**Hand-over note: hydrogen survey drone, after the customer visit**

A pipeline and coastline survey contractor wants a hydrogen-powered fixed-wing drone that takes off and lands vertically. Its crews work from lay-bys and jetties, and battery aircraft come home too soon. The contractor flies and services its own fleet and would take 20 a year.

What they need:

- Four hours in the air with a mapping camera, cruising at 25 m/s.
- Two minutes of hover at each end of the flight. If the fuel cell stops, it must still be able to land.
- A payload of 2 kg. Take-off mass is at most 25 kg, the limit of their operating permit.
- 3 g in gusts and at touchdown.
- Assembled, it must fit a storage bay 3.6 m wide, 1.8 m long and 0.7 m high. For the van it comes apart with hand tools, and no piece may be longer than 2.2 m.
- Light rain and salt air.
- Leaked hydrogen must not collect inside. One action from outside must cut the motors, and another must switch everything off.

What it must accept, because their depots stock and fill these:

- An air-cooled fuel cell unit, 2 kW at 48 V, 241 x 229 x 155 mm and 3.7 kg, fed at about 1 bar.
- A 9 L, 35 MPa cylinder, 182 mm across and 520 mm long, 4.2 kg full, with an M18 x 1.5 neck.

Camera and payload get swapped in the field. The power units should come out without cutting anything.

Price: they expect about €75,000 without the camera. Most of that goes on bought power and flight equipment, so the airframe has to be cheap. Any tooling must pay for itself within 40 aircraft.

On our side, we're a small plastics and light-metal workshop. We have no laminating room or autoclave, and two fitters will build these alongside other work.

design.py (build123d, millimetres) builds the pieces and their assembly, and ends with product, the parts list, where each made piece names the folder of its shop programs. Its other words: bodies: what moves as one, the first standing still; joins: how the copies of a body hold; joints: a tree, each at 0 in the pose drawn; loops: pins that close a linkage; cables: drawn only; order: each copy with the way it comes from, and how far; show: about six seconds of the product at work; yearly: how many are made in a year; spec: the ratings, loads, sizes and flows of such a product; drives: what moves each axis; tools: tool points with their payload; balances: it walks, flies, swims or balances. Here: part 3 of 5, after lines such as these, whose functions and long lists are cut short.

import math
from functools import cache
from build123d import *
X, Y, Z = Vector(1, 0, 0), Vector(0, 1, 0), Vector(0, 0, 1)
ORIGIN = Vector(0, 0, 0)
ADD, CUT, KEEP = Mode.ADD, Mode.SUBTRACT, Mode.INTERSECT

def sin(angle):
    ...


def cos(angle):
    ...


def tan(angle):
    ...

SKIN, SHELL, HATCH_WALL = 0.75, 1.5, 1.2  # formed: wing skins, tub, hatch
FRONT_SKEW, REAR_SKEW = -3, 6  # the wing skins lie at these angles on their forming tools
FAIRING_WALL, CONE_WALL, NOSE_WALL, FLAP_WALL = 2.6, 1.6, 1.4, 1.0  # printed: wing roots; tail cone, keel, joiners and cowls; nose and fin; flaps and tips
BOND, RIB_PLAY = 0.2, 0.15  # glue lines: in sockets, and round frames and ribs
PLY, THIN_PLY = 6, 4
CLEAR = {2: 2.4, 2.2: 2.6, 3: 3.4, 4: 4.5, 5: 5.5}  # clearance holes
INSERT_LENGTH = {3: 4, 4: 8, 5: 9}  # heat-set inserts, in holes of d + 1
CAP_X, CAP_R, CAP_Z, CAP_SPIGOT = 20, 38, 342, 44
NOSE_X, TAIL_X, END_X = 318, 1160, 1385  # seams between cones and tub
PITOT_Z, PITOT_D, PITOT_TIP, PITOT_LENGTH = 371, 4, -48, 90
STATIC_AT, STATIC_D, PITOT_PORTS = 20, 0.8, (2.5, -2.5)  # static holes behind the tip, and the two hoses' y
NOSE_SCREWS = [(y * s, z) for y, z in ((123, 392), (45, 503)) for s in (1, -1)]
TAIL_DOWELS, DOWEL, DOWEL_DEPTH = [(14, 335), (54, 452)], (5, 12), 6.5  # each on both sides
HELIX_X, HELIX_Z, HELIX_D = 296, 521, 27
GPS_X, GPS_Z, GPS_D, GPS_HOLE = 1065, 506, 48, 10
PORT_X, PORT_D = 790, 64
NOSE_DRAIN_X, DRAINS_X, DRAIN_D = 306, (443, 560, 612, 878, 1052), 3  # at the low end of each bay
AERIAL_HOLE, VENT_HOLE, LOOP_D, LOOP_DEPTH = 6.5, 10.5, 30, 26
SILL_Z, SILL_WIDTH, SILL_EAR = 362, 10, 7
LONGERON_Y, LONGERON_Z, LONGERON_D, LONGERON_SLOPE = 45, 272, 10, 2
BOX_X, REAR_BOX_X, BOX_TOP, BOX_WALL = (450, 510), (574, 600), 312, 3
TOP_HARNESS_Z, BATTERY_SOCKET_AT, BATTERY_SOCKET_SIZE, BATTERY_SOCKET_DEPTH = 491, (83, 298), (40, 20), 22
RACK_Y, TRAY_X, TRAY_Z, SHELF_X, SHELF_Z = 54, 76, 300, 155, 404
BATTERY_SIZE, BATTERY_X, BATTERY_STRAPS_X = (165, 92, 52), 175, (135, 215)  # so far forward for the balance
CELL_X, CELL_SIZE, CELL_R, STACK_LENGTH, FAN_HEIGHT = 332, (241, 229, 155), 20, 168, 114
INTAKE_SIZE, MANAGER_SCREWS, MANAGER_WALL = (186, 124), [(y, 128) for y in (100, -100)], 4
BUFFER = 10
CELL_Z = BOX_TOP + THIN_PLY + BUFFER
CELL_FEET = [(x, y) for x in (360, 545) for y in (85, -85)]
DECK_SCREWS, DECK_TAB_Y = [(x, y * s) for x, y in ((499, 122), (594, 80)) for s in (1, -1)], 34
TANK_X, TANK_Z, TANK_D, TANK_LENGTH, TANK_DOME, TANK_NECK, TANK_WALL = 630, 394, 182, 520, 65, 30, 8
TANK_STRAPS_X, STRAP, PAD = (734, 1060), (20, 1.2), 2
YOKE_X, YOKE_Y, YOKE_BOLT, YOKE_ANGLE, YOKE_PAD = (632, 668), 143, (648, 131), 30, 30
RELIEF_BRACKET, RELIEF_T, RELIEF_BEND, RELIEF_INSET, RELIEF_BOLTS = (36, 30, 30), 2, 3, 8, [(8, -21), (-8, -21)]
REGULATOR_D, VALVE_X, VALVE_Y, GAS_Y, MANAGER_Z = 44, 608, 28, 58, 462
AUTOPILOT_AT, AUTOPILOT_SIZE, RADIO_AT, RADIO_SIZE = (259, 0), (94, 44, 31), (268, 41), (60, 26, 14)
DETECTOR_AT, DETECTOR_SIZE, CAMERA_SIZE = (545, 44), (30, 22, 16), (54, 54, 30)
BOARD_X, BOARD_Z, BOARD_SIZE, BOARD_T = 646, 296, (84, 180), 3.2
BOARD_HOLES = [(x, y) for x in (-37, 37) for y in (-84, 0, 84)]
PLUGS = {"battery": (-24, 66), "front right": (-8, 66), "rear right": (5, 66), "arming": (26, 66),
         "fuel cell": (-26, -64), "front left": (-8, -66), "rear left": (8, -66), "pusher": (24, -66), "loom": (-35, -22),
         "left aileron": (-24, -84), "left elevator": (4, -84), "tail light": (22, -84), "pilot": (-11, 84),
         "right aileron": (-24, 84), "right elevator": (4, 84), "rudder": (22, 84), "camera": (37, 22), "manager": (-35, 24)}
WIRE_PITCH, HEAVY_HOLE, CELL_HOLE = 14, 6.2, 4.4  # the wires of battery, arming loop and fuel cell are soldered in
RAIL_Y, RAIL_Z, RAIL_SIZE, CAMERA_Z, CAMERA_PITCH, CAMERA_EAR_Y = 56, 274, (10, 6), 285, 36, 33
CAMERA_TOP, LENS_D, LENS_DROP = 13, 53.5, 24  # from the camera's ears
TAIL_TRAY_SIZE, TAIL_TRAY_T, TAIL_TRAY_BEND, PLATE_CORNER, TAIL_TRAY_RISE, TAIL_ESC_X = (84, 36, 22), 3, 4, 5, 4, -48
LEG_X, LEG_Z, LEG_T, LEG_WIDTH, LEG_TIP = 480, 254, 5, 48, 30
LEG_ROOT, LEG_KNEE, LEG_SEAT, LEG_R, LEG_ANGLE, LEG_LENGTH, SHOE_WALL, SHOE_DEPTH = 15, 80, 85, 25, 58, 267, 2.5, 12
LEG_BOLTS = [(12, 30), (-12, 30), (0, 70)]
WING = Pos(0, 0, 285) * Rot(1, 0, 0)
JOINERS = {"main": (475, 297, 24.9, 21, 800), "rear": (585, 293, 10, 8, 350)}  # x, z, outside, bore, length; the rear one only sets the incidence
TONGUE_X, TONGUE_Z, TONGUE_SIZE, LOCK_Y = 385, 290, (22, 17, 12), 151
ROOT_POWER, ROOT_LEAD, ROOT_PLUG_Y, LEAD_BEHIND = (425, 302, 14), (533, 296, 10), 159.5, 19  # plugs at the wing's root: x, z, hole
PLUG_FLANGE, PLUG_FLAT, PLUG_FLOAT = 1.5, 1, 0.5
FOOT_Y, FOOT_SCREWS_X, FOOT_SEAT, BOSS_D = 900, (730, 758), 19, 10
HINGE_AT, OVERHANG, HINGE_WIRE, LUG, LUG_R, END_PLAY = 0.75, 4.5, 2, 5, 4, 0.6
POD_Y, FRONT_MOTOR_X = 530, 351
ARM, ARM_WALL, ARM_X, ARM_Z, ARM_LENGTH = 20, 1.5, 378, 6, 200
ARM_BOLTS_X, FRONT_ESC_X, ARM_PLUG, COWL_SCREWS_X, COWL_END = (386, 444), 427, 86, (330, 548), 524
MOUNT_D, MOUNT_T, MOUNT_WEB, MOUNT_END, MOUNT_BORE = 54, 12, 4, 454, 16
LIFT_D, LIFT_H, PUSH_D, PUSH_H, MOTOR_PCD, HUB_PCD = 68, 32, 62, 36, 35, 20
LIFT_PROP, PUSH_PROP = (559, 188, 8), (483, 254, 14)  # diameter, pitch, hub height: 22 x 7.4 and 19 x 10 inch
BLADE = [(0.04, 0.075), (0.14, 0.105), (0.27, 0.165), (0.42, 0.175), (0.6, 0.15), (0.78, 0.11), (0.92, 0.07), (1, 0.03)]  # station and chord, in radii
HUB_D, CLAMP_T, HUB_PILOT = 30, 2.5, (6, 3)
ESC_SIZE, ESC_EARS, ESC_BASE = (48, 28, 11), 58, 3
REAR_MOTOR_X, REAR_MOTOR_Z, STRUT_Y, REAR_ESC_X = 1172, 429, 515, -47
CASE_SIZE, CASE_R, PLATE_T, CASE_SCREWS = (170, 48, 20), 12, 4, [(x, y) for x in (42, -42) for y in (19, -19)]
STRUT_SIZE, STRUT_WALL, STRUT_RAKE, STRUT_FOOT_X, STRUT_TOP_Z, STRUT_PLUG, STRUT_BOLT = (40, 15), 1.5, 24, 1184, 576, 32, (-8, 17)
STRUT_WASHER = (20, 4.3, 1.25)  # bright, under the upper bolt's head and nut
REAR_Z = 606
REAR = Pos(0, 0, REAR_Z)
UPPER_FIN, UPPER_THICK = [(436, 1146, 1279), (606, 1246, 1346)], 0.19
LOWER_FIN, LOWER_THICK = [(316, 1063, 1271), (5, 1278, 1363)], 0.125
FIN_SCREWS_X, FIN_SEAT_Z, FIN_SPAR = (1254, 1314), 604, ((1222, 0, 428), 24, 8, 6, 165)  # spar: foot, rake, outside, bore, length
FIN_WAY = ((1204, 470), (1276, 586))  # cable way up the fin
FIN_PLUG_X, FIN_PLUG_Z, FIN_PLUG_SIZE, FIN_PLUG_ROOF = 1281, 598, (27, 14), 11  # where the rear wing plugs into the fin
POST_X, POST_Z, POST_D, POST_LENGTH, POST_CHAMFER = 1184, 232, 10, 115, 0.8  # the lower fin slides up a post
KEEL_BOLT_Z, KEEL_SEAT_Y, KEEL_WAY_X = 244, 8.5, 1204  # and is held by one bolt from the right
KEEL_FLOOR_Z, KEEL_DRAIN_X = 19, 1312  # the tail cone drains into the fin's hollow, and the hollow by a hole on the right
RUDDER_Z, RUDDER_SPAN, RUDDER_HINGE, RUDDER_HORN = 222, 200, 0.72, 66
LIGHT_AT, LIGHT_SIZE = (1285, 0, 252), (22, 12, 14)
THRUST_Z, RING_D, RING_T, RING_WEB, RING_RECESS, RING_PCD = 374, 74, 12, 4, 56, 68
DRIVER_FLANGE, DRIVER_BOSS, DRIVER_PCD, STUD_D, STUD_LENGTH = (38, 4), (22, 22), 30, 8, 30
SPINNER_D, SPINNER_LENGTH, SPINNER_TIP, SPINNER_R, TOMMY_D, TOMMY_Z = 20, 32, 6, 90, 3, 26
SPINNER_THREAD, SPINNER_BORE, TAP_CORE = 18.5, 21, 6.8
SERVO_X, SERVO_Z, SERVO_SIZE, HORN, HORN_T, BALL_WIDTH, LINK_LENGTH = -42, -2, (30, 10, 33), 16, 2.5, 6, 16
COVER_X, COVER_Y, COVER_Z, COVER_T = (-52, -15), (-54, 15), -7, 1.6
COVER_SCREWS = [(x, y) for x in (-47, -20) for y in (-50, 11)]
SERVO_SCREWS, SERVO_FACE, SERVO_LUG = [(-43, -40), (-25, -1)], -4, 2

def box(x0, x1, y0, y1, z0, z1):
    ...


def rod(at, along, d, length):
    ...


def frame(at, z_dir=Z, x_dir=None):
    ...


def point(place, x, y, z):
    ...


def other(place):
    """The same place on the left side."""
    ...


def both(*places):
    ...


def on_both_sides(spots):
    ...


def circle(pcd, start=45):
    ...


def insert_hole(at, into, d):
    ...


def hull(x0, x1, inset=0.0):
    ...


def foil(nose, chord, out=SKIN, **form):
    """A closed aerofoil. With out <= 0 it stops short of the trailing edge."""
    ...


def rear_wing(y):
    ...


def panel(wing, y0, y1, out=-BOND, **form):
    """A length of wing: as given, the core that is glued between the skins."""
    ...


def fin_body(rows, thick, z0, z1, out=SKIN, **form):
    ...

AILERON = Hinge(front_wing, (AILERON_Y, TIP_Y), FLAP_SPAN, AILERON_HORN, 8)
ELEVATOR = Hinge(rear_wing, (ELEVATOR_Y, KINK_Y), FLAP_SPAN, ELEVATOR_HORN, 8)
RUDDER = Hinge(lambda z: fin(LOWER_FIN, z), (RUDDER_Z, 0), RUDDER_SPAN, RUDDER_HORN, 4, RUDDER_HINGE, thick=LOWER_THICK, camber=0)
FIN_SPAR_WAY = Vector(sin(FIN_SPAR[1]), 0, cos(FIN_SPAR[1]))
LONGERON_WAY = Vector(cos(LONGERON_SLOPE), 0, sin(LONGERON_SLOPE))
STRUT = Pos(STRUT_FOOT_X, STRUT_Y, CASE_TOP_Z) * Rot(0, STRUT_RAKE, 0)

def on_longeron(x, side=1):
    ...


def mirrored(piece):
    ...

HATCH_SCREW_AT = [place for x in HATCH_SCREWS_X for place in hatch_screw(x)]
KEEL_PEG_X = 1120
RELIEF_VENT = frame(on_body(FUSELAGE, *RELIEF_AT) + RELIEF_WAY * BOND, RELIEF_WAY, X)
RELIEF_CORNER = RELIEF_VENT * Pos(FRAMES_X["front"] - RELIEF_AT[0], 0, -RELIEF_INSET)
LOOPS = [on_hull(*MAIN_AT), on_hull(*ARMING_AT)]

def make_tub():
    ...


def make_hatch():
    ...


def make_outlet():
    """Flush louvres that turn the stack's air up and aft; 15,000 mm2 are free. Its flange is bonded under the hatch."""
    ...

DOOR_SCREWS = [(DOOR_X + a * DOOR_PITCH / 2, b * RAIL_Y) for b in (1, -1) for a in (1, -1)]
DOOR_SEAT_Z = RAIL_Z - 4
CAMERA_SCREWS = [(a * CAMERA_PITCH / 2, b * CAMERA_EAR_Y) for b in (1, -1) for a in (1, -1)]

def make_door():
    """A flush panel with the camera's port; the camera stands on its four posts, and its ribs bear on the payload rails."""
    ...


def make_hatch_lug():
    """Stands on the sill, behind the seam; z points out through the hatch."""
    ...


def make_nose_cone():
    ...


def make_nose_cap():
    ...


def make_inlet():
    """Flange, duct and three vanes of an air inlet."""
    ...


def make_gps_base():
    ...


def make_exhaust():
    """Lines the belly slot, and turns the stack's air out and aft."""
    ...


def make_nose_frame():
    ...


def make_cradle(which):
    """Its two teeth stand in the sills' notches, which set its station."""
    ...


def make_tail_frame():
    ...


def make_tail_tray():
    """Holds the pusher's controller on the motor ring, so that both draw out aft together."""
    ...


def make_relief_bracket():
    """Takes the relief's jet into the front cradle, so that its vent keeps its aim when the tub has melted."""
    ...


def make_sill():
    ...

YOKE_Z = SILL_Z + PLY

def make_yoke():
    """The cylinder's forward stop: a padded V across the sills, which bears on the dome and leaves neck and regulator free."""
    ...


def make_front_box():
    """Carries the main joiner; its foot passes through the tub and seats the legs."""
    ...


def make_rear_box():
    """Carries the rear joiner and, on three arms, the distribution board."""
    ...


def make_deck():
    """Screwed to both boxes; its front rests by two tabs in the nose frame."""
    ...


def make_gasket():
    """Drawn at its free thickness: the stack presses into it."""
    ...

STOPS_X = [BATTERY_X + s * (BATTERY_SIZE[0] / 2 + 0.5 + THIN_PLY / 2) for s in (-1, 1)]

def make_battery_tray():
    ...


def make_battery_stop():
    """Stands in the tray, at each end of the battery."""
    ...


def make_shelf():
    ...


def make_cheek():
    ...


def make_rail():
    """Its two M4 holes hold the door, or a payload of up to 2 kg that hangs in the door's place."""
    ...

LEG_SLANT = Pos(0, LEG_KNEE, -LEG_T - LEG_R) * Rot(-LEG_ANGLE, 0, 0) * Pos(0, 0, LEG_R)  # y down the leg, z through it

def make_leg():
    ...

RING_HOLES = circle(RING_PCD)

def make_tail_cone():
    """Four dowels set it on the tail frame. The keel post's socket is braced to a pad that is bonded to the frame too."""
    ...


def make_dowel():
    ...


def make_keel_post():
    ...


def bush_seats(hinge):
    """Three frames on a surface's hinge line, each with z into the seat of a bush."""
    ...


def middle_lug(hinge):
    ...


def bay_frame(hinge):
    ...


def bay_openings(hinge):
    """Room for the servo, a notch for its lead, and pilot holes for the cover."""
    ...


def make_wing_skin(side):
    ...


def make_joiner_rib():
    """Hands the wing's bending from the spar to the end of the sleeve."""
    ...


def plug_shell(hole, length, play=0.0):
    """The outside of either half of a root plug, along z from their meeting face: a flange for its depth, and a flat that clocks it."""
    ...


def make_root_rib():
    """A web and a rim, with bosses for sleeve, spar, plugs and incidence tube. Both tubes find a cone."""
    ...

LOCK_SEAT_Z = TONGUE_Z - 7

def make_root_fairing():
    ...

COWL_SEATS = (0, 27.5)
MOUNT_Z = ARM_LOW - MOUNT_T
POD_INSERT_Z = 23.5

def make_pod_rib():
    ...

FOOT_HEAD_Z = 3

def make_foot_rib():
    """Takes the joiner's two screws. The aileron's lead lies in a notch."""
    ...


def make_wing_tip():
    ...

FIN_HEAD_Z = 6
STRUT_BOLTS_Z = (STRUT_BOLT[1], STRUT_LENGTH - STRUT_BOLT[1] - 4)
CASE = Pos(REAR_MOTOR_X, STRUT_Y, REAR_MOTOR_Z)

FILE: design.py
# ================================================================ Fins and pusher


@cache
def make_upper_fin():
    (z0, *_), (z1, *_) = UPPER_FIN
    foot = Vector(FIN_SPAR[0])
    with BuildPart() as room:
        add(fin_body(UPPER_FIN, UPPER_THICK, z0 - 1, FIN_SEAT_Z - 16, SKIN - NOSE_WALL, upto=0.88))
        add(Pos(foot) * Rot(0, FIN_SPAR[1], 0) * box(-5.5, 5.5, -15, 15, 0, 200), mode=CUT)
    with BuildPart() as part:
        add(fin_body(UPPER_FIN, UPPER_THICK, z0, z1))
        add(room.part, mode=CUT)
        add(hull(1120, 1320, -BOND), mode=CUT)
        add(REAR * panel(rear_wing, -30, 30, SKIN + BOND), mode=CUT)
        with BuildSketch(Plane((FIN_PLUG_X, 0, FIN_WAY[1][1]))):  # seat of the wing's socket
            RectangleRounded(*(size + BOND for size in FIN_PLUG_SIZE), 3)
        extrude(amount=z1 - FIN_WAY[1][1], mode=CUT)
        add(rod(foot, FIN_SPAR_WAY, FIN_SPAR[2] + BOND, FIN_SPAR[4] + 1), mode=CUT)
        add([rod((x, 0, FIN_SEAT_Z), -Z, BOSS_D, 10) for x in FIN_SCREWS_X])
        add([insert_hole((x, 0, FIN_SEAT_Z), -Z, 4) for x in FIN_SCREWS_X], mode=CUT)
    return part.part


RUDDER_WIRE = 232


@cache
def make_lower_fin():
    """Also the rear foot. It holds the rudder, its servo and the tail light."""
    (z0, *_), (z1, *_) = LOWER_FIN
    hinge, span = RUDDER.place, RUDDER_SPAN
    with BuildPart() as room:
        add(fin_body(LOWER_FIN, LOWER_THICK, KEEL_FLOOR_Z, z0 + 1, SKIN - CONE_WALL, upto=0.84))
        add([hinge * box(-11.5, 90, -25, 260, -20, 20), box(POST_X - 8, POST_X + 8, -20, 20, POST_Z - 5, z0 + 5),
             RUDDER.bay * box(COVER_X[0] - 2, -10, COVER_Y[0] - 2, COVER_Y[1] + 2, -20, 0.5), box(KEEL_PEG_X - 6, KEEL_PEG_X + 6, -20, 20, 270, z0 + 5)], mode=CUT)
    with BuildPart() as part:
        add(fin_body(LOWER_FIN, LOWER_THICK, z1, z0))
        add(room.part, mode=CUT)
        add(hull(1040, 1300, -BOND), mode=CUT)
        add([rod((KEEL_PEG_X, 0, 280), Z, 6, 11), bay_frame(RUDDER)])
        cove = [Wire.make_circle(RUDDER.radius(y) + 0.8, Plane(Y * y, z_dir=Y)) for y in (LUG, span - LUG)]
        add([hinge * box(-OVERHANG + 0.5, 90, LUG, span - LUG, -20, 20), hinge * Solid.make_loft(cove), RUDDER.bay * box(-9, 0, -2, HORN_T + 2, -20, -3)], mode=CUT)
        add(middle_lug(RUDDER))
        add([*bay_openings(RUDDER), hinge * rod(ORIGIN, Y, HINGE_WIRE + 0.1, RUDDER_WIRE + 10)], mode=CUT)
        add([rod((POST_X, 0, POST_Z), Z, POST_D + BOND, POST_LENGTH), *(rod((POST_X, -y, KEEL_BOLT_Z), -Y, d, 15) for y, d in ((0, CLEAR[4]), (KEEL_SEAT_Y, 8.2)))], mode=CUT)
        x, _, z = LIGHT_AT
        add([rod((x, 0, z), -X, 4, 75),
             box(x - LIGHT_SIZE[0] / 2, x + 30, -20, 20, z - LIGHT_SIZE[2] / 2 - 0.1, z + LIGHT_SIZE[2] / 2 + 0.1)], mode=CUT)
        add(rod((KEEL_DRAIN_X, 0, KEEL_FLOOR_Z), -Y, DRAIN_D, 15), mode=CUT)
        mirror(about=Plane.XZ, mode=Mode.REPLACE)  # the servo, the bolt and the drain open to the right
    return part.part


@cache
def make_fin_shoe():
    z = LOWER_FIN[1][0]
    with BuildPart() as part:
        add(fin_body(LOWER_FIN, LOWER_THICK, 0, z))
    return part.part


RING_VENTS = circle(MOTOR_PCD + 8, 0)
RING_VENT_D = 9


@cache
def make_motor_ring():
    """z points aft; the pusher motor sits on its web."""
    with BuildPart() as part:
        with BuildSketch(Plane.XZ):
            Polygon((RING_RECESS / 2, 0), (RING_D / 2, 0), (RING_D / 2, RING_T), (MOUNT_BORE / 2, RING_T), (MOUNT_BORE / 2, RING_T - RING_WEB),
                    (RING_RECESS / 2, RING_T - RING_WEB), align=None)
        revolve()
        for spots, d in ((RING_HOLES, CLEAR[3]), (circle(MOTOR_PCD), CLEAR[4]), (RING_VENTS, RING_VENT_D)):
            add([rod((x, y, 0), Z, d, RING_T) for x, y in spots], mode=CUT)
    return part.part


STUD_RELIEF, DRIVER_BORE = (6.2, 3), HUB_PILOT[1] + 1
STUD_END = DRIVER_BOSS[1] + STUD_LENGTH + 2
STUD_PLAIN = DRIVER_BOSS[1] + PUSH_PROP[2] - STUD_RELIEF[1]


@cache
def make_propeller_driver():
    """Sits on the pilot of the pusher's bell and bolts to it; its stud is M8."""
    (flange, t), (boss, height), r, relief = DRIVER_FLANGE, DRIVER_BOSS, STUD_D / 2, STUD_RELIEF[0] / 2
    pilot = [(0, DRIVER_BORE + HUB_PILOT[0] / 2 * tan(20)), (HUB_PILOT[0] / 2, DRIVER_BORE), (HUB_PILOT[0] / 2, 0)]
    with BuildPart() as part:
        with BuildSketch(Plane.XZ):
            Polygon(*pilot, (flange / 2, 0), (flange / 2, t), (boss / 2, t), (boss / 2, height), (r, height), (r, STUD_PLAIN), (relief, STUD_PLAIN),
                    (relief, STUD_PLAIN + STUD_RELIEF[1]), (r, STUD_PLAIN + STUD_RELIEF[1]), (r, STUD_END - 1), (r - 1, STUD_END), (0, STUD_END), align=None)
        revolve()
        add([rod((x, y, 0), Z, CLEAR[3], t) for x, y in circle(DRIVER_PCD)], mode=CUT)
    return part.part


SPINNER_PROFILE = [(SPINNER_D / 2, 0), (SPINNER_D / 2, 5), (SPINNER_TIP / 2, SPINNER_LENGTH)]


@cache
def make_spinner():
    """The pusher's nut, tapped M8, with a hole for a tommy bar."""
    with BuildPart() as part:
        with BuildSketch(Plane.XZ):
            with BuildLine():
                Polyline(SPINNER_PROFILE[2], (0, SPINNER_LENGTH), (0, SPINNER_BORE + TAP_CORE / 2 * tan(20)), (TAP_CORE / 2, SPINNER_BORE), (TAP_CORE / 2, SPINNER_THREAD),
                         (STUD_D / 2, SPINNER_THREAD), (STUD_D / 2, 0), *SPINNER_PROFILE[:2])
                RadiusArc(*SPINNER_PROFILE[1:], -SPINNER_R)
            make_face()
        revolve()
        add(rod((0, -SPINNER_D / 2, TOMMY_Z), Y, TOMMY_D, SPINNER_D), mode=CUT)
    return part.part


@cache
def make_board():
    with BuildPart() as part:
        with BuildSketch():
            RectangleRounded(*BOARD_SIZE, 3)
            with Locations(*BOARD_HOLES):
                Circle(1.6, mode=CUT)
            with Locations(PLUGS["battery"]):
                Circle(HEAVY_HOLE / 2, mode=CUT)
            with Locations(PLUGS["arming"]), GridLocations(WIRE_PITCH, 0, 2, 1):
                Circle(HEAVY_HOLE / 2, mode=CUT)
            with Locations(PLUGS["fuel cell"]), GridLocations(0, WIRE_PITCH, 1, 2):
                Circle(CELL_HOLE / 2, mode=CUT)
        extrude(amount=BOARD_T)
    return part.part


@cache
def make_left(maker, *sizes):
    """The left-hand twin of a piece."""
    return mirrored(maker(*sizes))


# ================================================================ Bought parts

# head diameter, head height, key
HEADS = {"ISO4762": {2: (3.8, 2, 1.5), 3: (5.5, 3, 2.5), 4: (7, 4, 3)}, "ISO7380": {3: (5.7, 1.65, 2), 4: (7.6, 2.2, 2.5), 5: (9.5, 2.75, 3)},
         "TAPPING": {2.2: (4.2, 1.8, 1.3)}}
NUTS = {2: (4, 1.6), 3: (5.5, 4), 4: (7, 5), 10: (16, 5)}  # across flats, height


@cache
def make_screw(standard, d, length):
    head, height, key = HEADS[standard][d]
    crown = [(head / 2, height * 0.9), (head * 0.45, height)] if standard == "ISO4762" else [(head / 2, height * 0.2), (head * 0.4, height * 0.65), (head * 0.25, height)]
    tip = [(0.2, -length), (d / 2, 0.8 * d - length)] if standard == "TAPPING" else [(d * 0.38, -length), (d / 2, 0.12 * d - length)]
    with BuildPart() as part:
        with BuildSketch(Plane.XZ):
            Polygon((0, -length), *tip, (d / 2, 0), (head / 2, 0), *crown, (0, height), align=None)
        revolve()
        with BuildSketch(Plane.XY.offset(height)):
            RegularPolygon(key / 2, 6, major_radius=False)
        extrude(amount=-height * 0.55, mode=CUT)
    return part.part


@cache
def make_nut(d):
    flats, height = NUTS[d]
    with BuildPart() as part:
        with BuildSketch():
            RegularPolygon(flats / 2, 6, major_radius=False)
        extrude(amount=min(0.8 * d, height))
        add(rod(ORIGIN, Z, flats * 0.92, height))
        add(rod(ORIGIN, Z, d, height), mode=CUT)
    return part.part


@cache
def make_tube(outside, bore, length):
    with BuildPart() as part:
        with BuildSketch():
            Circle(outside / 2)
            if bore:
                Circle(bore / 2, mode=CUT)
        extrude(amount=length)
        if length > 5:
            chamfer(part.edges().filter_by(GeomType.CIRCLE).group_by(SortBy.RADIUS)[-1], 0.4)
    return part.part


@cache
def make_insert(d):
    with BuildPart() as part:
        with BuildSketch():
            Circle((d + 1) / 2)
            Circle(d / 2, mode=CUT)
        extrude(amount=-INSERT_LENGTH[d])
    return part.part


MOTOR_BASE, MOTOR_SHAFT, BEARING = 7, 8, (19, 6)  # the bearings are 698, 8 x 19 x 6


def bearing_seats(height):
    return 5, height - 6 - BEARING[1]


@cache
def make_motor_base(d, height):
    with BuildPart() as part:
        add([rod(ORIGIN, Z, d - 2, MOTOR_BASE), rod(ORIGIN, Z, BEARING[0] + 4, height - 6)])
        add([rod(Z * 2, Z, BEARING[0] - 3, height), *(rod(Z * z, Z, BEARING[0], BEARING[1]) for z in bearing_seats(height))], mode=CUT)
        add([rod((x, y, 0), Z, 4, MOTOR_BASE) for x, y in circle(MOTOR_PCD)] + [rod((x, y, 0), Z, 10, MOTOR_BASE) for x, y in circle(d - 22, 0)], mode=CUT)
    return part.part


@cache
def make_motor_stator(d, height):
    with BuildPart() as part:
        with BuildSketch(Plane.XY.offset(MOTOR_BASE + 2)):
            Circle(d / 2 - 4)
            Circle(BEARING[0] / 2 + 2, mode=CUT)
            with PolarLocations(d / 2 - 9, 12):
                Rectangle(12, 2.5, mode=CUT)
        extrude(amount=height - MOTOR_BASE - 10)
    return part.part


@cache
def make_motor_bell(d, height, pcd):
    r, shaft, seat = d / 2, MOTOR_SHAFT / 2 - 0.02, pcd / 2 + 4.5
    with BuildPart() as part:
        with BuildSketch(Plane.XZ):
            Polygon((0, 3), (6, 3), (6, 4.95), (shaft, 4.95), (shaft, height - 5.95), (6, height - 5.95), (6, height - 5.5), (r - 3.5, height - 5.5),
                    (r - 3.5, MOTOR_BASE + 1), (r, MOTOR_BASE + 1), (r, height - 4), (seat, height - 1), (seat, height), (0, height), align=None)
        revolve()
        add(rod(Z * height, Z, HUB_PILOT[0] - 0.04, HUB_PILOT[1]))
        chamfer(part.edges().sort_by(Axis.Z)[-1], 0.4)
        add([rod((x, y, height), -Z, 3, 6) for x, y in circle(pcd)] + [rod((x, y, height), -Z, 7, 6) for start in (22, 67) for x, y in circle(d - 16, start)], mode=CUT)
    return part.part


@cache
def make_propeller(size, bolted, hand=1):
    """Two blades along x. It pulls toward -z when it turns about +z against its hand."""
    diameter, pitch, height = size
    sections = []
    for station, width in BLADE:
        r, chord = station * diameter / 2, width * diameter / 2
        twist = min(math.degrees(math.atan(pitch / (2 * math.pi * r))), 26) * min((station / 0.27) ** 1.5, 1)
        aft, up = Vector(0, hand * cos(twist), sin(twist)), Vector(0, hand * sin(twist), -cos(twist))
        nose = Vector(r, 0, height / 2 + 1) - aft * (0.42 * chord)
        sections.append(foil(nose, chord, 0.3, up=up, aft=aft, thick=max(0.07, 0.2 - 0.45 * station), camber=0.03))
    blade = Solid.make_loft(sections)
    with BuildPart() as part:
        add([rod(ORIGIN, Z, HUB_D, height), blade, Rot(0, 0, 180) * blade])
        add([rod((x, y, 0), Z, CLEAR[3], height) for x, y in circle(HUB_PCD)] * bolted + [rod(ORIGIN, Z, HUB_PILOT[0] if bolted else STUD_D + 0.1, height)], mode=CUT)
    return part.part


@cache
def make_controller():
    length, width, height = ESC_SIZE
    with BuildPart() as part:
        with BuildSketch():
            SlotCenterToCenter(ESC_EARS, 8)
            with Locations((ESC_EARS / 2, 0), (-ESC_EARS / 2, 0)):
                Circle(CLEAR[3] / 2, mode=CUT)
        extrude(amount=ESC_BASE)
        add(box(-length / 2, length / 2, -width / 2, width / 2, 0, height))
        add([box(4 - length / 2, length / 2 - 4, y - 1, y + 1, height - 2.5, height) for y in range(-10, 11, 4)], mode=CUT)
    return part.part


SPLINE_D = 5
SERVO = frame((SERVO_X, SERVO_FACE, SERVO_Z), Y, X)


@cache
def make_servo():
    """Its output is the z axis."""
    length, thick, height = SERVO_SIZE
    with BuildPart() as part:
        add(box(-7.5, length - 7.5, -thick / 2, thick / 2, -height, 0))
        for x, y in SERVO_SCREWS:
            with BuildSketch(Plane((x - SERVO_X, 0, y - SERVO_FACE), x_dir=X, z_dir=Y)):
                Rectangle(8, 6)
                Circle(CLEAR[2.2] / 2, mode=CUT)
            extrude(amount=SERVO_LUG / 2, both=True)
        add([rod(ORIGIN, -Z, SPLINE_D + 0.06, 8), rod(-Z * 2.95, -Z, 8.1, 2.1)], mode=CUT)
    return part.part


@cache
def make_servo_output():
    with BuildPart() as part:
        add([rod(-Z * 7.5, Z, SPLINE_D, 7.5 + HORN_T - SERVO_FACE), rod(-Z * 3, -Z, 8, 2)])
    return part.part


@cache
def make_servo_arm():
    with BuildPart() as part:
        with BuildSketch(Plane.XY.offset(-SERVO_FACE)):
            SlotCenterPoint((HORN / 2, 0), (HORN, 0), 6)
            with Locations((HORN, 0)):
                Circle(CLEAR[2] / 2, mode=CUT)
        extrude(amount=HORN_T)
        add(rod(Z * 2, Z, 8, HORN_T - SERVO_FACE - 2))
        add(rod(ORIGIN, Z, SPLINE_D, 10), mode=CUT)
    return part.part


BALL_D, LINK_THREAD, PUSHROD = 5.5, 9, 24


@cache
def make_ball():
    with BuildPart() as part:
        Sphere(BALL_D / 2)
        Cylinder(1.9, BALL_WIDTH)
        Cylinder(1.05, BALL_WIDTH, mode=CUT)
    return part.part


@cache
def make_ball_link():
    with BuildPart() as part:
        Cylinder(4, 3)
        add([box(0, 6, -2, 2, -1.5, 1.5), rod(X * 5, X, 5, LINK_LENGTH - 5)])
        Sphere(BALL_D / 2 + 0.03, mode=CUT)
        add(rod(X * LINK_LENGTH, -X, 3, LINK_THREAD), mode=CUT)
    return part.part


@cache
def make_pushrod():
    with BuildPart() as part:
        Cylinder(1.5, PUSHROD, align=(Align.CENTER, Align.CENTER, Align.MAX))
    return part.part


@cache
def make_case(size, corner=3):
    """A plain housing that stands on z = 0."""
    with BuildPart() as part:
        with BuildSketch():
            RectangleRounded(*size[:2], corner)
        extrude(amount=size[2])
    return part.part


@cache
def make_autopilot():
    length, width, height = AUTOPILOT_SIZE
    with BuildPart() as part:
        add(make_case((length, width, height / 2 + 1)))
        add(make_case((38, 38, height), 4))
        add([box(x * s, (x + 4) * s, y - 7, y + 7, height / 2 - 3, height) for x in (24, 31, 38) for y in (-10, 10) for s in (1, -1)], mode=CUT)
    return part.part


BATTERY_R = 5


@cache
def make_battery():
    length, width, height = BATTERY_SIZE
    with BuildPart() as part:
        with BuildSketch(Plane.YZ):
            RectangleRounded(width, height, BATTERY_R, align=(Align.CENTER, Align.MIN))
        extrude(amount=length / 2, both=True)
    return part.part


def belt(wheels, grow):
    """The face that a strap encloses round circles (y, z, r), given anticlockwise."""
    edges, ways = [], []
    for (y0, z0, r0), (y1, z1, r1) in zip(wheels, wheels[1:] + wheels[:1]):
        ways.append(math.degrees(math.atan2(z1 - z0, y1 - y0) - math.acos((r0 - r1) / math.dist((y0, z0), (y1, z1)))))
    at = lambda k, a: (wheels[k][0] + (wheels[k][2] + grow) * cos(a), wheels[k][1] + (wheels[k][2] + grow) * sin(a), 0)
    for k, way in enumerate(ways):
        edges.append(Edge.make_three_point_arc(at(k, ways[k - 1]), at(k, ways[k - 1] + (way - ways[k - 1]) % 360 / 2), at(k, way)))
        edges.append(Edge.make_line(at(k, way), at((k + 1) % len(wheels), way)))
    return Face(Wire(edges))


def strap(wheels):
    with BuildPart() as part:
        with BuildSketch(Plane.YZ):
            add(belt(wheels, STRAP[1]))
            add(belt(wheels, 0), mode=CUT)
        extrude(amount=STRAP[0] / 2, both=True)
    return part.part


@cache
def make_battery_strap():
    y, top = BATTERY_SIZE[1] / 2, BATTERY_SIZE[2] - BATTERY_R
    return strap([(y - 1.5, 1.5 - THIN_PLY, 1.5), (y - BATTERY_R, top, BATTERY_R), (BATTERY_R - y, top, BATTERY_R), (1.5 - y, 1.5 - THIN_PLY, 1.5)])


@cache
def make_tank_strap(x):
    z, r = on_longeron(x).Z, LONGERON_D / 2 + 0.3
    return strap([(LONGERON_Y, z, r), (0, TANK_Z, TANK_D / 2), (-LONGERON_Y, z, r)])


@cache
def make_cradle_pad():
    with BuildPart() as part:
        with BuildSketch(Plane.XY):
            with Locations((PLY / 2, TANK_D / 2 + PAD / 2)):
                Rectangle(PLY, PAD)
        revolve(axis=Axis.X, revolution_arc=120)
    return part.part


NECK_D, NECK_THREAD = 32, 18


@cache
def make_tank():
    """Along x from the neck's face."""

    def half(wall):
        r, x0, x1 = TANK_D / 2 - wall, TANK_NECK + TANK_DOME, TANK_LENGTH - TANK_DOME
        with BuildSketch() as shape:
            with Locations((x0, 0), (x1, 0)):
                Ellipse(TANK_DOME - wall, r)
            with Locations((x0, 0)):
                Rectangle(x1 - x0, 2 * r, align=(Align.MIN, Align.CENTER))
            Rectangle(x0, NECK_THREAD if wall else NECK_D, align=(Align.MIN, Align.CENTER))
            Rectangle(TANK_LENGTH, TANK_D, align=(Align.MIN, Align.MAX), mode=CUT)
        return shape.sketch

    with BuildPart() as part:
        revolve(half(0) - half(TANK_WALL), Axis.X)
    return part.part


@cache
def make_regulator():
    """With hand valve, fill coupling, pressure sensor and thermal relief; its stem is M18 x 1.5, its outlet G1/8."""
    x = VALVE_X - TANK_X
    with BuildPart() as part:
        add([rod(ORIGIN, -X, REGULATOR_D, REGULATOR_D), rod(ORIGIN, X, NECK_THREAD, 20), rod(X * x, Y, 20, VALVE_Y)])
        add([rod(X * -12, Z, 10, 36), rod((-12, 0, 36), Z, 26, 9), rod(X * -35, Z, 12, 42), rod(X * -33, -Z, 16, 38), rod(X * -12, -Z, 12, 30)])
        add([rod((x, VALVE_Y, 0), -Y, 9.7, 10), rod(X * x, Y, 3, VALVE_Y), rod(X * x, X, 3, 45)], mode=CUT)
    return part.part


@cache
def make_gas_valve():
    """y runs from the regulator's port; the outlet takes 6 mm hose."""
    outlet = GAS_Y - VALVE_Y
    with BuildPart() as part:
        add([box(-11, 11, 0, 40, -11, 11), rod(ORIGIN, -Y, 9.7, 8), rod(Y * 40, Y, 22, 26), rod(Y * outlet, Z, 12, 24)])
        add([rod(-Y * 8, Y, 3, 8 + outlet), rod(Y * outlet, Z, 3, 24)], mode=CUT)
    return part.part


def cell_block(x0, x1):
    with BuildPart() as part:
        with BuildSketch(Plane.YZ.offset(x0)):
            RectangleRounded(*CELL_SIZE[1:], CELL_R, align=(Align.CENTER, Align.MIN))
        extrude(amount=x1 - x0)
        add([rod((x - CELL_X, y, 0), Z, 4, BUFFER + 2) for x, y in CELL_FEET], mode=CUT)
    return part.part


@cache
def make_stack():
    """Open-cathode cells between end plates; the air channels run along x."""
    middle = CELL_SIZE[2] / 2
    with BuildPart() as part:
        add(cell_block(0, STACK_LENGTH))
        add([box(0, STACK_LENGTH, y - 1.5, y + 1.5, middle - INTAKE_SIZE[1] / 2 + 4, middle + INTAKE_SIZE[1] / 2 - 4) for y in range(-88, 89, 8)], mode=CUT)
        add([rod((STACK_LENGTH, y, z), -X, 4, 10) for y, z in MANAGER_SCREWS], mode=CUT)
    return part.part


@cache
def make_cell_fans():
    length = CELL_SIZE[0]
    with BuildPart() as part:
        add(cell_block(STACK_LENGTH, length))
        split(bisect_by=Plane.XY.offset(FAN_HEIGHT), keep=Keep.BOTTOM)
        add(box(STACK_LENGTH, length - 36, -100, 100, 16, FAN_HEIGHT - 3), mode=CUT)
        for y in (51, -51):
            with BuildSketch(Plane((length - 37, y, 62), x_dir=Y, z_dir=X)):
                Circle(47)
                Circle(19, mode=CUT)
                with PolarLocations(33, 7):
                    Rectangle(34, 7, rotation=20, mode=CUT)
            extrude(amount=37, mode=CUT)
    return part.part


@cache
def make_cell_manager():
    with BuildPart() as part:
        add(cell_block(STACK_LENGTH, CELL_SIZE[0]))
        split(bisect_by=Plane.XY.offset(FAN_HEIGHT), keep=Keep.TOP)
        add([box(STACK_LENGTH + 6, CELL_SIZE[0] - 6, y - 2, y + 2, CELL_SIZE[2] - 5, CELL_SIZE[2]) for y in range(-84, 20, 8)], mode=CUT)
        add([rod((STACK_LENGTH + x, y, z), X, d, CELL_SIZE[0]) for y, z in MANAGER_SCREWS for x, d in ((0, CLEAR[4]), (MANAGER_WALL, 8))], mode=CUT)
    return part.part

@cache
def make_buffer():
    with BuildPart() as part:
        add([rod(ORIGIN, Z, BUFFER, BUFFER), rod(-Z * BUFFER, Z, 4, 3 * BUFFER)])
    return part.part


@cache
def make_camera():
    """Its ears lie on z = 0; the lens looks down."""
    length, width, height = CAMERA_SIZE
    with BuildPart() as part:
        add(box(-length / 2, length / 2, -width / 2, width / 2, CAMERA_TOP - height, CAMERA_TOP))
        add([box(-length / 2 + 3, length / 2 - 3, -CAMERA_EAR_Y - 5, CAMERA_EAR_Y + 5, 0, 3), rod(ORIGIN, -Z, LENS_D, LENS_DROP)])
        add([rod((x, y, 0), Z, CLEAR[3], 3) for x, y in CAMERA_SCREWS] + [rod(-Z * LENS_DROP, Z, 40, 2)], mode=CUT)
    return part.part


@cache
def make_pitot():
    """Along x from its tip: the open bore takes the total pressure, four holes the static; each ends in a port for a hose."""
    with BuildPart() as part:
        add([rod(ORIGIN, X, PITOT_D, PITOT_LENGTH), box(PITOT_LENGTH - 8, PITOT_LENGTH, -5, 5, -3, 3)])
        add([rod(ORIGIN, X, 1.5, PITOT_LENGTH - 6), *(rod((PITOT_LENGTH, y, 0), -X, 2, 5) for y in PITOT_PORTS)], mode=CUT)
        add([rod((STATIC_AT, y, z), (0, -y, -z), STATIC_D, 0.7) for y, z in circle(PITOT_D)], mode=CUT)
    return part.part


@cache
def make_turned(*profile):
    """A round bought part from its outline (r, z)."""
    with BuildPart() as part:
        with BuildSketch(Plane.XZ):
            Polygon(*profile, align=None)
        revolve()
    return part.part


AERIAL = ((0, -12), (3.15, -12), (3.15, 0), (5.5, 0), (5.5, 16), (4.5, 22), (3.5, 112), (0, 114))
VENT = ((2.5, -16), (5.15, -16), (5.15, 0), (9, 0), (9, 5), (6, 12), (2.5, 12))
RELIEF_SHANK = 20
RELIEF = ((2, -RELIEF_SHANK), (5, -RELIEF_SHANK), (5, 0), (9, 0), (9, 0.5), (8, 1), (2, 1))
BREATHER = ((0, -8), (6.1, -8), (6.1, 0), (10, 0), (10, 0.4), (9, 0.8), (0, 0.8))
LOOP_SOCKET = ((0, -LOOP_DEPTH), (LOOP_D / 2, -LOOP_DEPTH), (LOOP_D / 2, 0), (18, 0), (18, 2), (12, 2), (12, -18), (0, -18))
LOOP_PLUG = ((0, -17), (11, -17), (12, -16), (12, 2), (14, 2), (13, 5), (15, 8), (15, 10), (0, 10))
LOOP_NUT = (38, LOOP_D, 4)
HELIX = ((0, -14), (4.1, -14), (4.1, 0), (HELIX_D / 2, 0), (HELIX_D / 2 - 1, 28), (HELIX_D / 2 - 5, 33), (0, 34))
PUCK = ((0, 0), (GPS_D / 2, 0), (GPS_D / 2, 9), (GPS_D / 2 - 4, 13), (0, 14))


def oval(*steps):
    """The battery's connector: steps of (how far it is grown, z0, z1, mode)."""
    with BuildPart() as part:
        for grow, z0, z1, mode in steps:
            with BuildSketch(Plane.XY.offset(z0)):
                SlotOverall(*(size + 2 * grow for size in BATTERY_SOCKET_SIZE))
            extrude(amount=z1 - z0, mode=mode)
    return part.part


@cache
def make_battery_socket():
    return oval((0, -BATTERY_SOCKET_DEPTH, 0, ADD), (2, 0, 2, ADD), (-2, -14, 2, CUT))


@cache
def make_battery_plug():
    return oval((-2, -13, 2, ADD), (0, 2, 16, ADD))


@cache
def make_grommet(bore, hole):
    """Slit to go round its cable, and pushed in along z until its barb springs out behind the frame."""
    r, flange, barb = hole / 2, hole / 2 + 2, hole / 2 + 0.8
    return make_turned((bore / 2, -2), (flange, -2), (flange, 0), (r, 0), (r, PLY), (barb, PLY), (r - 0.5, PLY + 3), (bore / 2, PLY + 3))


SOCKET_DEPTH, PLUG_DEPTH, PLUG_NOSE = 12, 12, 7


@cache
def make_root_socket(hole):
    """The halves of a plug meet at z = 0, and each lies on +z."""
    with BuildPart() as part:
        add(plug_shell(hole, SOCKET_DEPTH))
        add(rod(ORIGIN, Z, hole - 4, PLUG_NOSE + 1), mode=CUT)
    return part.part


@cache
def make_root_plug(hole):
    """Its nose floats in the socket, so that the tubes carry the wing and the plug doesn't."""
    with BuildPart() as part:
        add([plug_shell(hole, PLUG_DEPTH), rod(ORIGIN, -Z, hole - 4 - 2 * PLUG_FLOAT, PLUG_NOSE)])
        chamfer(part.edges().group_by(Axis.Z)[0], 1)
    return part.part


@cache
def make_fin_socket():
    with BuildPart() as part:
        for inset, depth, mode in ((0, SOCKET_DEPTH, ADD), (1.3, PLUG_NOSE + 1, CUT)):
            with BuildSketch():
                RectangleRounded(*(size - 2 * inset for size in FIN_PLUG_SIZE), 3 - inset)
            extrude(amount=-depth, mode=mode)
    return part.part


@cache
def make_fin_plug():
    with BuildPart() as part:
        for inset, height in ((0, REAR_Z + FIN_PLUG_ROOF - FIN_PLUG_Z), (1.3 + PLUG_FLOAT, -PLUG_NOSE)):
            with BuildSketch():
                RectangleRounded(*(size - 2 * inset for size in FIN_PLUG_SIZE), 3 - inset)
            extrude(amount=height)
        chamfer(part.edges().group_by(Axis.Z)[0], 1)
    return part.part


@cache
def make_leg_shoe():
    """A rubber foot on the leg's tip, in the leg's frame; its round toe stands on the floor."""
    width, r, mouth = LEG_TIP / 2 + 1, LEG_T / 2 + SHOE_WALL, LEG_LENGTH - SHOE_DEPTH
    toe = (LEG_Z + point(LEG_SLANT, 0, 0, LEG_T / 2).Z - r) / sin(LEG_ANGLE)
    with BuildPart() as part:
        with BuildSketch(Plane(LEG_SLANT * frame((0, mouth, LEG_T / 2), X, Y))):
            Rectangle(toe - mouth, 2 * r, align=(Align.MIN, Align.CENTER))
            with Locations((toe - mouth, 0)):
                Circle(r)
        extrude(amount=width + SHOE_WALL, both=True)
        fillet(part.edges(), SHOE_WALL / 2)
        add(LEG_SLANT * box(-width, width, 0, LEG_LENGTH, -BOND / 2, LEG_T + BOND / 2), mode=CUT)
    return part.part


@cache
def make_light():
    length, width, height = LIGHT_SIZE
    with BuildPart() as part:
        with BuildSketch():
            RectangleRounded(length, width, 4)
        extrude(amount=height / 2, both=True)
    return part.part


# ================================================================ Where the copies stand

HOME = Location()
DOWN = Rot(180, 0, 0)
FRONT_MOUNT = WING * Pos(FRONT_MOTOR_X, POD_Y, MOUNT_Z)
LIFT_MOTORS = [*both(FRONT_MOUNT * DOWN), *both(CASE * DOWN)]  # front right, front left, rear right, rear left
ROTORS = ["front right rotor", "front left rotor", "rear right rotor", "rear left rotor"]
CLOCKWISE = (0, 3)  # seen from above
RING = frame((END_X, 0, THRUST_Z), X, Y)
PUSHER = RING * Pos(0, 0, RING_T)
DRIVER = PUSHER * Pos(0, 0, PUSH_H)
PUSH_HUB = DRIVER * Pos(0, 0, DRIVER_BOSS[1]) * Rot(0, 0, 90)
PUSH_WASHER = (16, 8.4, 1.6)
SURFACES = ["right aileron", "left aileron", "right elevator", "left elevator", "rudder"]
TRAVEL = [20, 20, 20, 20, 25]
LEGS = [Pos(LEG_X, 0, LEG_Z) * Rot(0, 0, turn) for turn in (0, 180)]
FRONT_ESC = WING * frame((FRONT_ESC_X, POD_Y - ARM / 2, ARM_Z), -Y, X)
REAR_ESC = CASE * Pos(REAR_ESC_X, 0, PLATE_T)
TAIL_TRAY = Pos(END_X + RING_T - RING_WEB, 0, THRUST_Z + TAIL_TRAY_RISE)
TAIL_ESC = TAIL_TRAY * Pos(TAIL_ESC_X, 0, 0)
POWER_PLUGS, LEAD_PLUGS, POWER_SOCKETS, LEAD_SOCKETS = (both(frame((x, ROOT_PLUG_Y, z), way, X)) for way in (Y, -Y) for x, z, _ in (ROOT_POWER, ROOT_LEAD))
FIN_PLUG = Pos(FIN_PLUG_X, 0, FIN_PLUG_Z)
BATTERY_SOCKET = frame((NOSE_X, *BATTERY_SOCKET_AT), -X, Y)
CELL = Pos(CELL_X, 0, CELL_Z)
TANK = Pos(TANK_X, 0, TANK_Z)
BATTERY = Pos(BATTERY_X, 0, TRAY_Z + THIN_PLY)
CAMERA = Pos(PORT_X, 0, CAMERA_Z)
LOOP_NUTS = [place * Pos(0, 0, -SHELL - 0.3) * DOWN for place in LOOPS]
SHELF = Pos(0, 0, SHELF_Z + THIN_PLY)
DAMPER_T = 4
ARM_PIN, HORN_PIN = Vector(SERVO_X, HORN_T + BALL_WIDTH / 2, SERVO_Z - HORN), Vector(0, HORN_T + BALL_WIDTH / 2, -HORN)
ROD_WAY = (HORN_PIN - ARM_PIN).normalized()
ROD_SET = ((HORN_PIN - ARM_PIN).length - PUSHROD) / 2


def at_surfaces(frame_of, *places):
    """The places, given in a frame of the hinge, at each of the five surfaces in turn."""
    aileron, elevator, rudder = ([wing * getattr(hinge, frame_of) * p for p in places] for wing, hinge in ((WING, AILERON), (REAR, ELEVATOR), (HOME, RUDDER)))
    return [*both(*aileron), *both(*elevator), *map(other, rudder)]


def round_axis(places, spots, z, turn=HOME):
    return [place * Pos(x, y, z) * turn for place in places for x, y in spots]


def on_ears(controller, z, turn=HOME):
    return [controller * Pos(s * ESC_EARS / 2, 0, z) * turn for s in (1, -1)]


def on_strut(side):
    """Where the bolts' heads (side 1) or their nuts (-1) bear."""
    return both(*(STRUT * frame((STRUT_BOLT[0], side * (STRUT_SIZE[1] / 2 + t), z), Y * side, X) for z, t in zip(STRUT_BOLTS_Z, (0, STRUT_WASHER[2]))))


HINGES = at_surfaces("place", HOME)
BAYS = at_surfaces("bay", HOME)
WIRES = at_surfaces("place", frame(ORIGIN, Y, X))
BUSHES = [place for wing, hinge in ((WING, AILERON), (REAR, ELEVATOR)) for place in both(*(wing * hinge.place * seat for seat in bush_seats(hinge)))]
BUSHES += [other(RUDDER.place * seat) for seat in bush_seats(RUDDER)]
STRUT_WASHERS = both(*(on_strut(side)[1] * Pos(0, 0, -STRUT_WASHER[2]) for side in (1, -1)))
YOKE_BOLTS = [Pos(YOKE_BOLT[0], s * YOKE_BOLT[1], 0) for s in (1, -1)]
LEG_SEATS = [leg * Pos(x, y, 0) * DOWN for leg in LEGS for x, y in LEG_BOLTS]

# Threaded inserts: name, size, places
INSERTS = {
    "Hatch insert": (3, [p * Pos(0, 0, -HATCH_WALL - BOND) for p in HATCH_SCREW_AT]),
    "Nose insert": (4, [frame((NOSE_X, y, z), X) for y, z in NOSE_SCREWS]),
    "Deck insert": (3, [Pos(x, y, BOX_TOP) for x, y in DECK_SCREWS]),
    "Board insert": (3, [Pos(BOARD_X + x, y, BOARD_Z) for x, y in BOARD_HOLES]),
    "Leg insert": (5, LEG_SEATS),
    "Ring insert": (3, round_axis([RING], RING_HOLES, 0)),
    "Camera insert": (3, round_axis([CAMERA], CAMERA_SCREWS, 0)),
    "Fin insert": (4, [Pos(x, 0, FIN_SEAT_Z) for x in FIN_SCREWS_X]),
    "Lock insert": (4, both(Pos(TONGUE_X, LOCK_Y, TONGUE_Z) * DOWN)),
    "Foot insert": (4, both(*(WING * Pos(x, FOOT_Y, FOOT_SEAT) * DOWN for x in FOOT_SCREWS_X))),
    "Cowl insert": (3, both(WING * Pos(COWL_SCREWS_X[1], POD_Y, POD_INSERT_Z))),
    "Pod insert": (3, round_axis(both(CASE), CASE_SCREWS, PLATE_T, DOWN)),
}


def into(name, grip):
    """The places of screws that reach these inserts through so much."""
    return [place * Pos(0, 0, grip) for place in INSERTS[name][1]]


# Screws: name, standard, size, length, places
SCREWS = {
    "Hatch screw": ("ISO7380", 3, 6, HATCH_SCREW_AT),
    "Nose screw": ("ISO4762", 4, 14, into("Nose insert", PLY)),
    "Deck screw": ("ISO4762", 3, 8, into("Deck insert", THIN_PLY)),
    "Board screw": ("ISO4762", 3, 8, into("Board insert", BOARD_T)),
    "Leg bolt": ("ISO7380", 5, 14, into("Leg insert", LEG_T)),
    "Ring screw": ("ISO4762", 3, 16, into("Ring insert", RING_T)),
    "Keel bolt": ("ISO7380", 4, 12, [frame((POST_X, KEEL_SEAT_Y, KEEL_BOLT_Z), Y, X)]),
    "Door screw": ("ISO7380", 4, 10, [Pos(x, y, DOOR_SEAT_Z) * DOWN for x, y in DOOR_SCREWS]),
    "Yoke bolt": ("ISO7380", 4, 20, [place * Pos(0, 0, YOKE_Z + PLY) for place in YOKE_BOLTS]),
    "Bracket bolt": ("ISO7380", 4, 16, [RELIEF_CORNER * frame((-RELIEF_T, y, z), -X) for y, z in RELIEF_BOLTS]),
    "Fin screw": ("ISO4762", 4, 16, into("Fin insert", REAR_Z + FIN_HEAD_Z - FIN_SEAT_Z)),
    "Lock screw": ("ISO4762", 4, 16, into("Lock insert", TONGUE_Z - LOCK_SEAT_Z)),
    "Foot screw": ("ISO4762", 4, 25, into("Foot insert", FOOT_SEAT - FOOT_HEAD_Z)),
    "Cowl screw": ("ISO7380", 3, 8, both(*(WING * Pos(x, POD_Y, z) for x, z in zip(COWL_SCREWS_X, COWL_SEATS)))),
    "Pod screw": ("ISO4762", 3, 8, into("Pod insert", PLATE_T)),
    "Manager screw": ("ISO4762", 4, 12, [CELL * frame((STACK_LENGTH + MANAGER_WALL, y, z), X) for y, z in MANAGER_SCREWS]),
    "Camera screw": ("ISO4762", 3, 8, into("Camera insert", 3)),
    "Motor screw": ("ISO7380", 4, 10, round_axis(LIFT_MOTORS, circle(MOTOR_PCD), -MOUNT_WEB, DOWN) + round_axis([PUSHER], circle(MOTOR_PCD)[:2], -RING_WEB, DOWN)),
    "Tray screw": ("ISO7380", 4, 12, round_axis([PUSHER], circle(MOTOR_PCD)[2:], -RING_WEB - TAIL_TRAY_T, DOWN)),
    "Propeller screw": ("ISO4762", 3, 16, round_axis(LIFT_MOTORS, circle(HUB_PCD), LIFT_H + LIFT_PROP[2] + CLAMP_T)),
    "Driver screw": ("ISO4762", 3, 8, round_axis([DRIVER], circle(DRIVER_PCD), DRIVER_FLANGE[1])),
    "Arm bolt": ("ISO7380", 4, 30, both(*(WING * Pos(x, POD_Y, ARM_Z + ARM / 2) for x in ARM_BOLTS_X))),
    "Arm controller screw": ("ISO4762", 3, 30, both(*on_ears(FRONT_ESC, ESC_BASE))),
    "Pod controller screw": ("ISO4762", 3, 6, both(*on_ears(REAR_ESC, ESC_BASE))),
    "Tail controller screw": ("ISO4762", 3, 12, on_ears(TAIL_ESC, ESC_BASE)),
    "Strut bolt": ("ISO7380", 4, 25, on_strut(1)),
    "Servo screw": ("TAPPING", 2.2, 6.5, at_surfaces("bay", *(Pos(x, y, SERVO_Z + SERVO_LUG / 2) for x, y in SERVO_SCREWS))),
    "Cover screw": ("TAPPING", 2.2, 6.5, at_surfaces("bay", *(Pos(x, y, COVER_Z - COVER_T) * DOWN for x, y in COVER_SCREWS))),
    "Link screw": ("ISO4762", 2, 12, at_surfaces("bay", *(frame(pin + Y * BALL_WIDTH / 2, Y, X) for pin in (ARM_PIN, HORN_PIN)))),
}

# Nuts: name, size, places
NUT_SETS = {
    "Controller nut": (3, [*both(*on_ears(FRONT_ESC, -ARM, DOWN)), *on_ears(TAIL_ESC, -TAIL_TRAY_T, DOWN)]),
    "Strut nut": (4, on_strut(-1)),
    "Buffer nut": (4, [Pos(x, y, BOX_TOP) * DOWN for x, y in CELL_FEET]),
    "Yoke nut": (4, [place * Pos(0, 0, SILL_Z) * DOWN for place in YOKE_BOLTS]),
    "Bracket nut": (4, [RELIEF_CORNER * frame((PLY, y, z), X) for y, z in RELIEF_BOLTS]),
    "Relief nut": (10, [RELIEF_VENT * Pos(0, 0, z) * DOWN for z in (NUTS[10][1] - RELIEF_INSET, -RELIEF_INSET - RELIEF_T)]),
    "Link nut": (2, at_surfaces("bay", *(frame((pin.X, 0, pin.Z), -Y, X) for pin in (ARM_PIN, HORN_PIN)))),
}


def inserts(name):
    return [place * make_insert(INSERTS[name][0]) for place in INSERTS[name][1]]


def screws(name):
    return [place * make_screw(*SCREWS[name][:3]) for place in SCREWS[name][3]]


def nuts(name):
    return [place * make_nut(NUT_SETS[name][0]) for place in NUT_SETS[name][1]]


LEFT_WING = other(WING)
LONGERON_LENGTH = 840

if __name__ == "__main__":
    assembly = Compound(children=[
        HOME * make_tub(),  # Tub-1
        HOME * make_hatch(),  # Hatch-1
        HOME * make_nose_cone(),  # Nose cone-1
        HOME * make_tail_cone(),  # Tail cone-1
        HOME * make_nose_frame(),  # Nose frame-1
        HOME * make_tail_frame(),  # Tail frame-1
        HOME * make_front_box(),  # Front box-1
        HOME * make_rear_box(),  # Rear box-1
        HOME * make_deck(),  # Deck-1
        HOME * make_gasket(),  # Gasket-1
        HOME * make_battery_tray(),  # Battery tray-1
        HOME * make_shelf(),  # Shelf-1
        TAIL_TRAY * make_tail_tray(),  # Tail tray-1
        HOME * make_exhaust(),  # Exhaust-1
        HOME * make_outlet(),  # Outlet-1
        HOME * make_door(),  # Payload door-1
        HOME * make_yoke(),  # Yoke-1
        RELIEF_CORNER * make_relief_bracket(),  # Relief bracket-1
        Pos(POST_X, 0, POST_Z) * make_keel_post(),  # Keel post-1
        *[frame((TAIL_X + DOWEL_DEPTH, y, z), -X) * make_dowel() for y, z in on_both_sides(TAIL_DOWELS)],  # Tail dowel
        *[Pos(x, 0, BATTERY.position.Z) * make_battery_stop() for x in STOPS_X],  # Battery stop
        HOME * make_upper_fin(),  # Upper fin-1
        HOME * make_lower_fin(),  # Lower fin-1
        HOME * make_fin_shoe(),  # Fin shoe-1
        HOME * make_gps_base(),  # Receiver base-1
        Pos(CAP_X, 0, CAP_Z) * make_nose_cap(),  # Nose cap-1
        HOME * make_inlet(),  # Right inlet-1
        HOME * make_left(make_inlet),  # Left inlet-1
        HOME * make_cradle("front"),  # Front cradle-1
        HOME * make_cradle("middle"),  # Middle cradle-1
        HOME * make_cradle("rear"),  # Rear cradle-1
        *[place * make_sill() for place in (Pos(0, 0, SILL_Z + PLY / 2), Pos(0, 0, SILL_Z + PLY / 2) * DOWN)],  # Sill
        *[place * make_cheek() for place in both(Pos(0, RACK_Y + THIN_PLY / 2, 0))],  # Cheek
        *[place * make_rail() for place in both(Pos(0, RAIL_Y, RAIL_Z))],  # Payload rail
        *[place * make_hatch_lug() for place in HATCH_SCREW_AT],  # Hatch lug
        *[place * make_leg() for place in LEGS],  # Leg
        *[place * make_leg_shoe() for place in LEGS],  # Leg shoe
        *[place * make_tube(LONGERON_D, LONGERON_D - 2, LONGERON_LENGTH) for place in both(frame(on_longeron(NOSE_X + 0.5), LONGERON_WAY))],  # Longeron
        frame((JOINERS["main"][0], -JOINERS["main"][4] / 2, JOINERS["main"][1]), Y) * make_tube(*JOINERS["main"][2:]),  # Main joiner tube-1
        frame((JOINERS["rear"][0], -JOINERS["rear"][4] / 2, JOINERS["rear"][1]), Y) * make_tube(*JOINERS["rear"][2:]),  # Rear joiner tube-1
        frame(FIN_SPAR[0], FIN_SPAR_WAY) * make_tube(*FIN_SPAR[2:]),  # Fin spar-1
        WING * Rot(0, 0, -FRONT_SKEW) * make_wing_skin(1),  # Right upper skin-1
        LEFT_WING * Rot(0, 0, FRONT_SKEW) * make_left(make_wing_skin, 1),  # Left upper skin-1
        WING * Rot(0, 0, -FRONT_SKEW) * make_wing_skin(-1),  # Right lower skin-1
        LEFT_WING * Rot(0, 0, FRONT_SKEW) * make_left(make_wing_skin, -1),  # Left lower skin-1
        WING * make_root_fairing(),  # Right root fairing-1
        LEFT_WING * make_left(make_root_fairing),  # Left root fairing-1
        WING * make_root_rib(),  # Right root rib-1
        LEFT_WING * make_left(make_root_rib),  # Left root rib-1
        WING * make_joiner_rib(),  # Right joiner rib-1
        LEFT_WING * make_left(make_joiner_rib),  # Left joiner rib-1
        WING * make_pod_rib(),  # Right pod rib-1
        LEFT_WING * make_left(make_pod_rib),  # Left pod rib-1
        WING * make_foot_rib(),  # Right foot rib-1
        LEFT_WING * make_left(make_foot_rib),  # Left foot rib-1
        WING * make_wing_tip(),  # Right wing tip-1
        LEFT_WING * make_left(make_wing_tip),  # Left wing tip-1
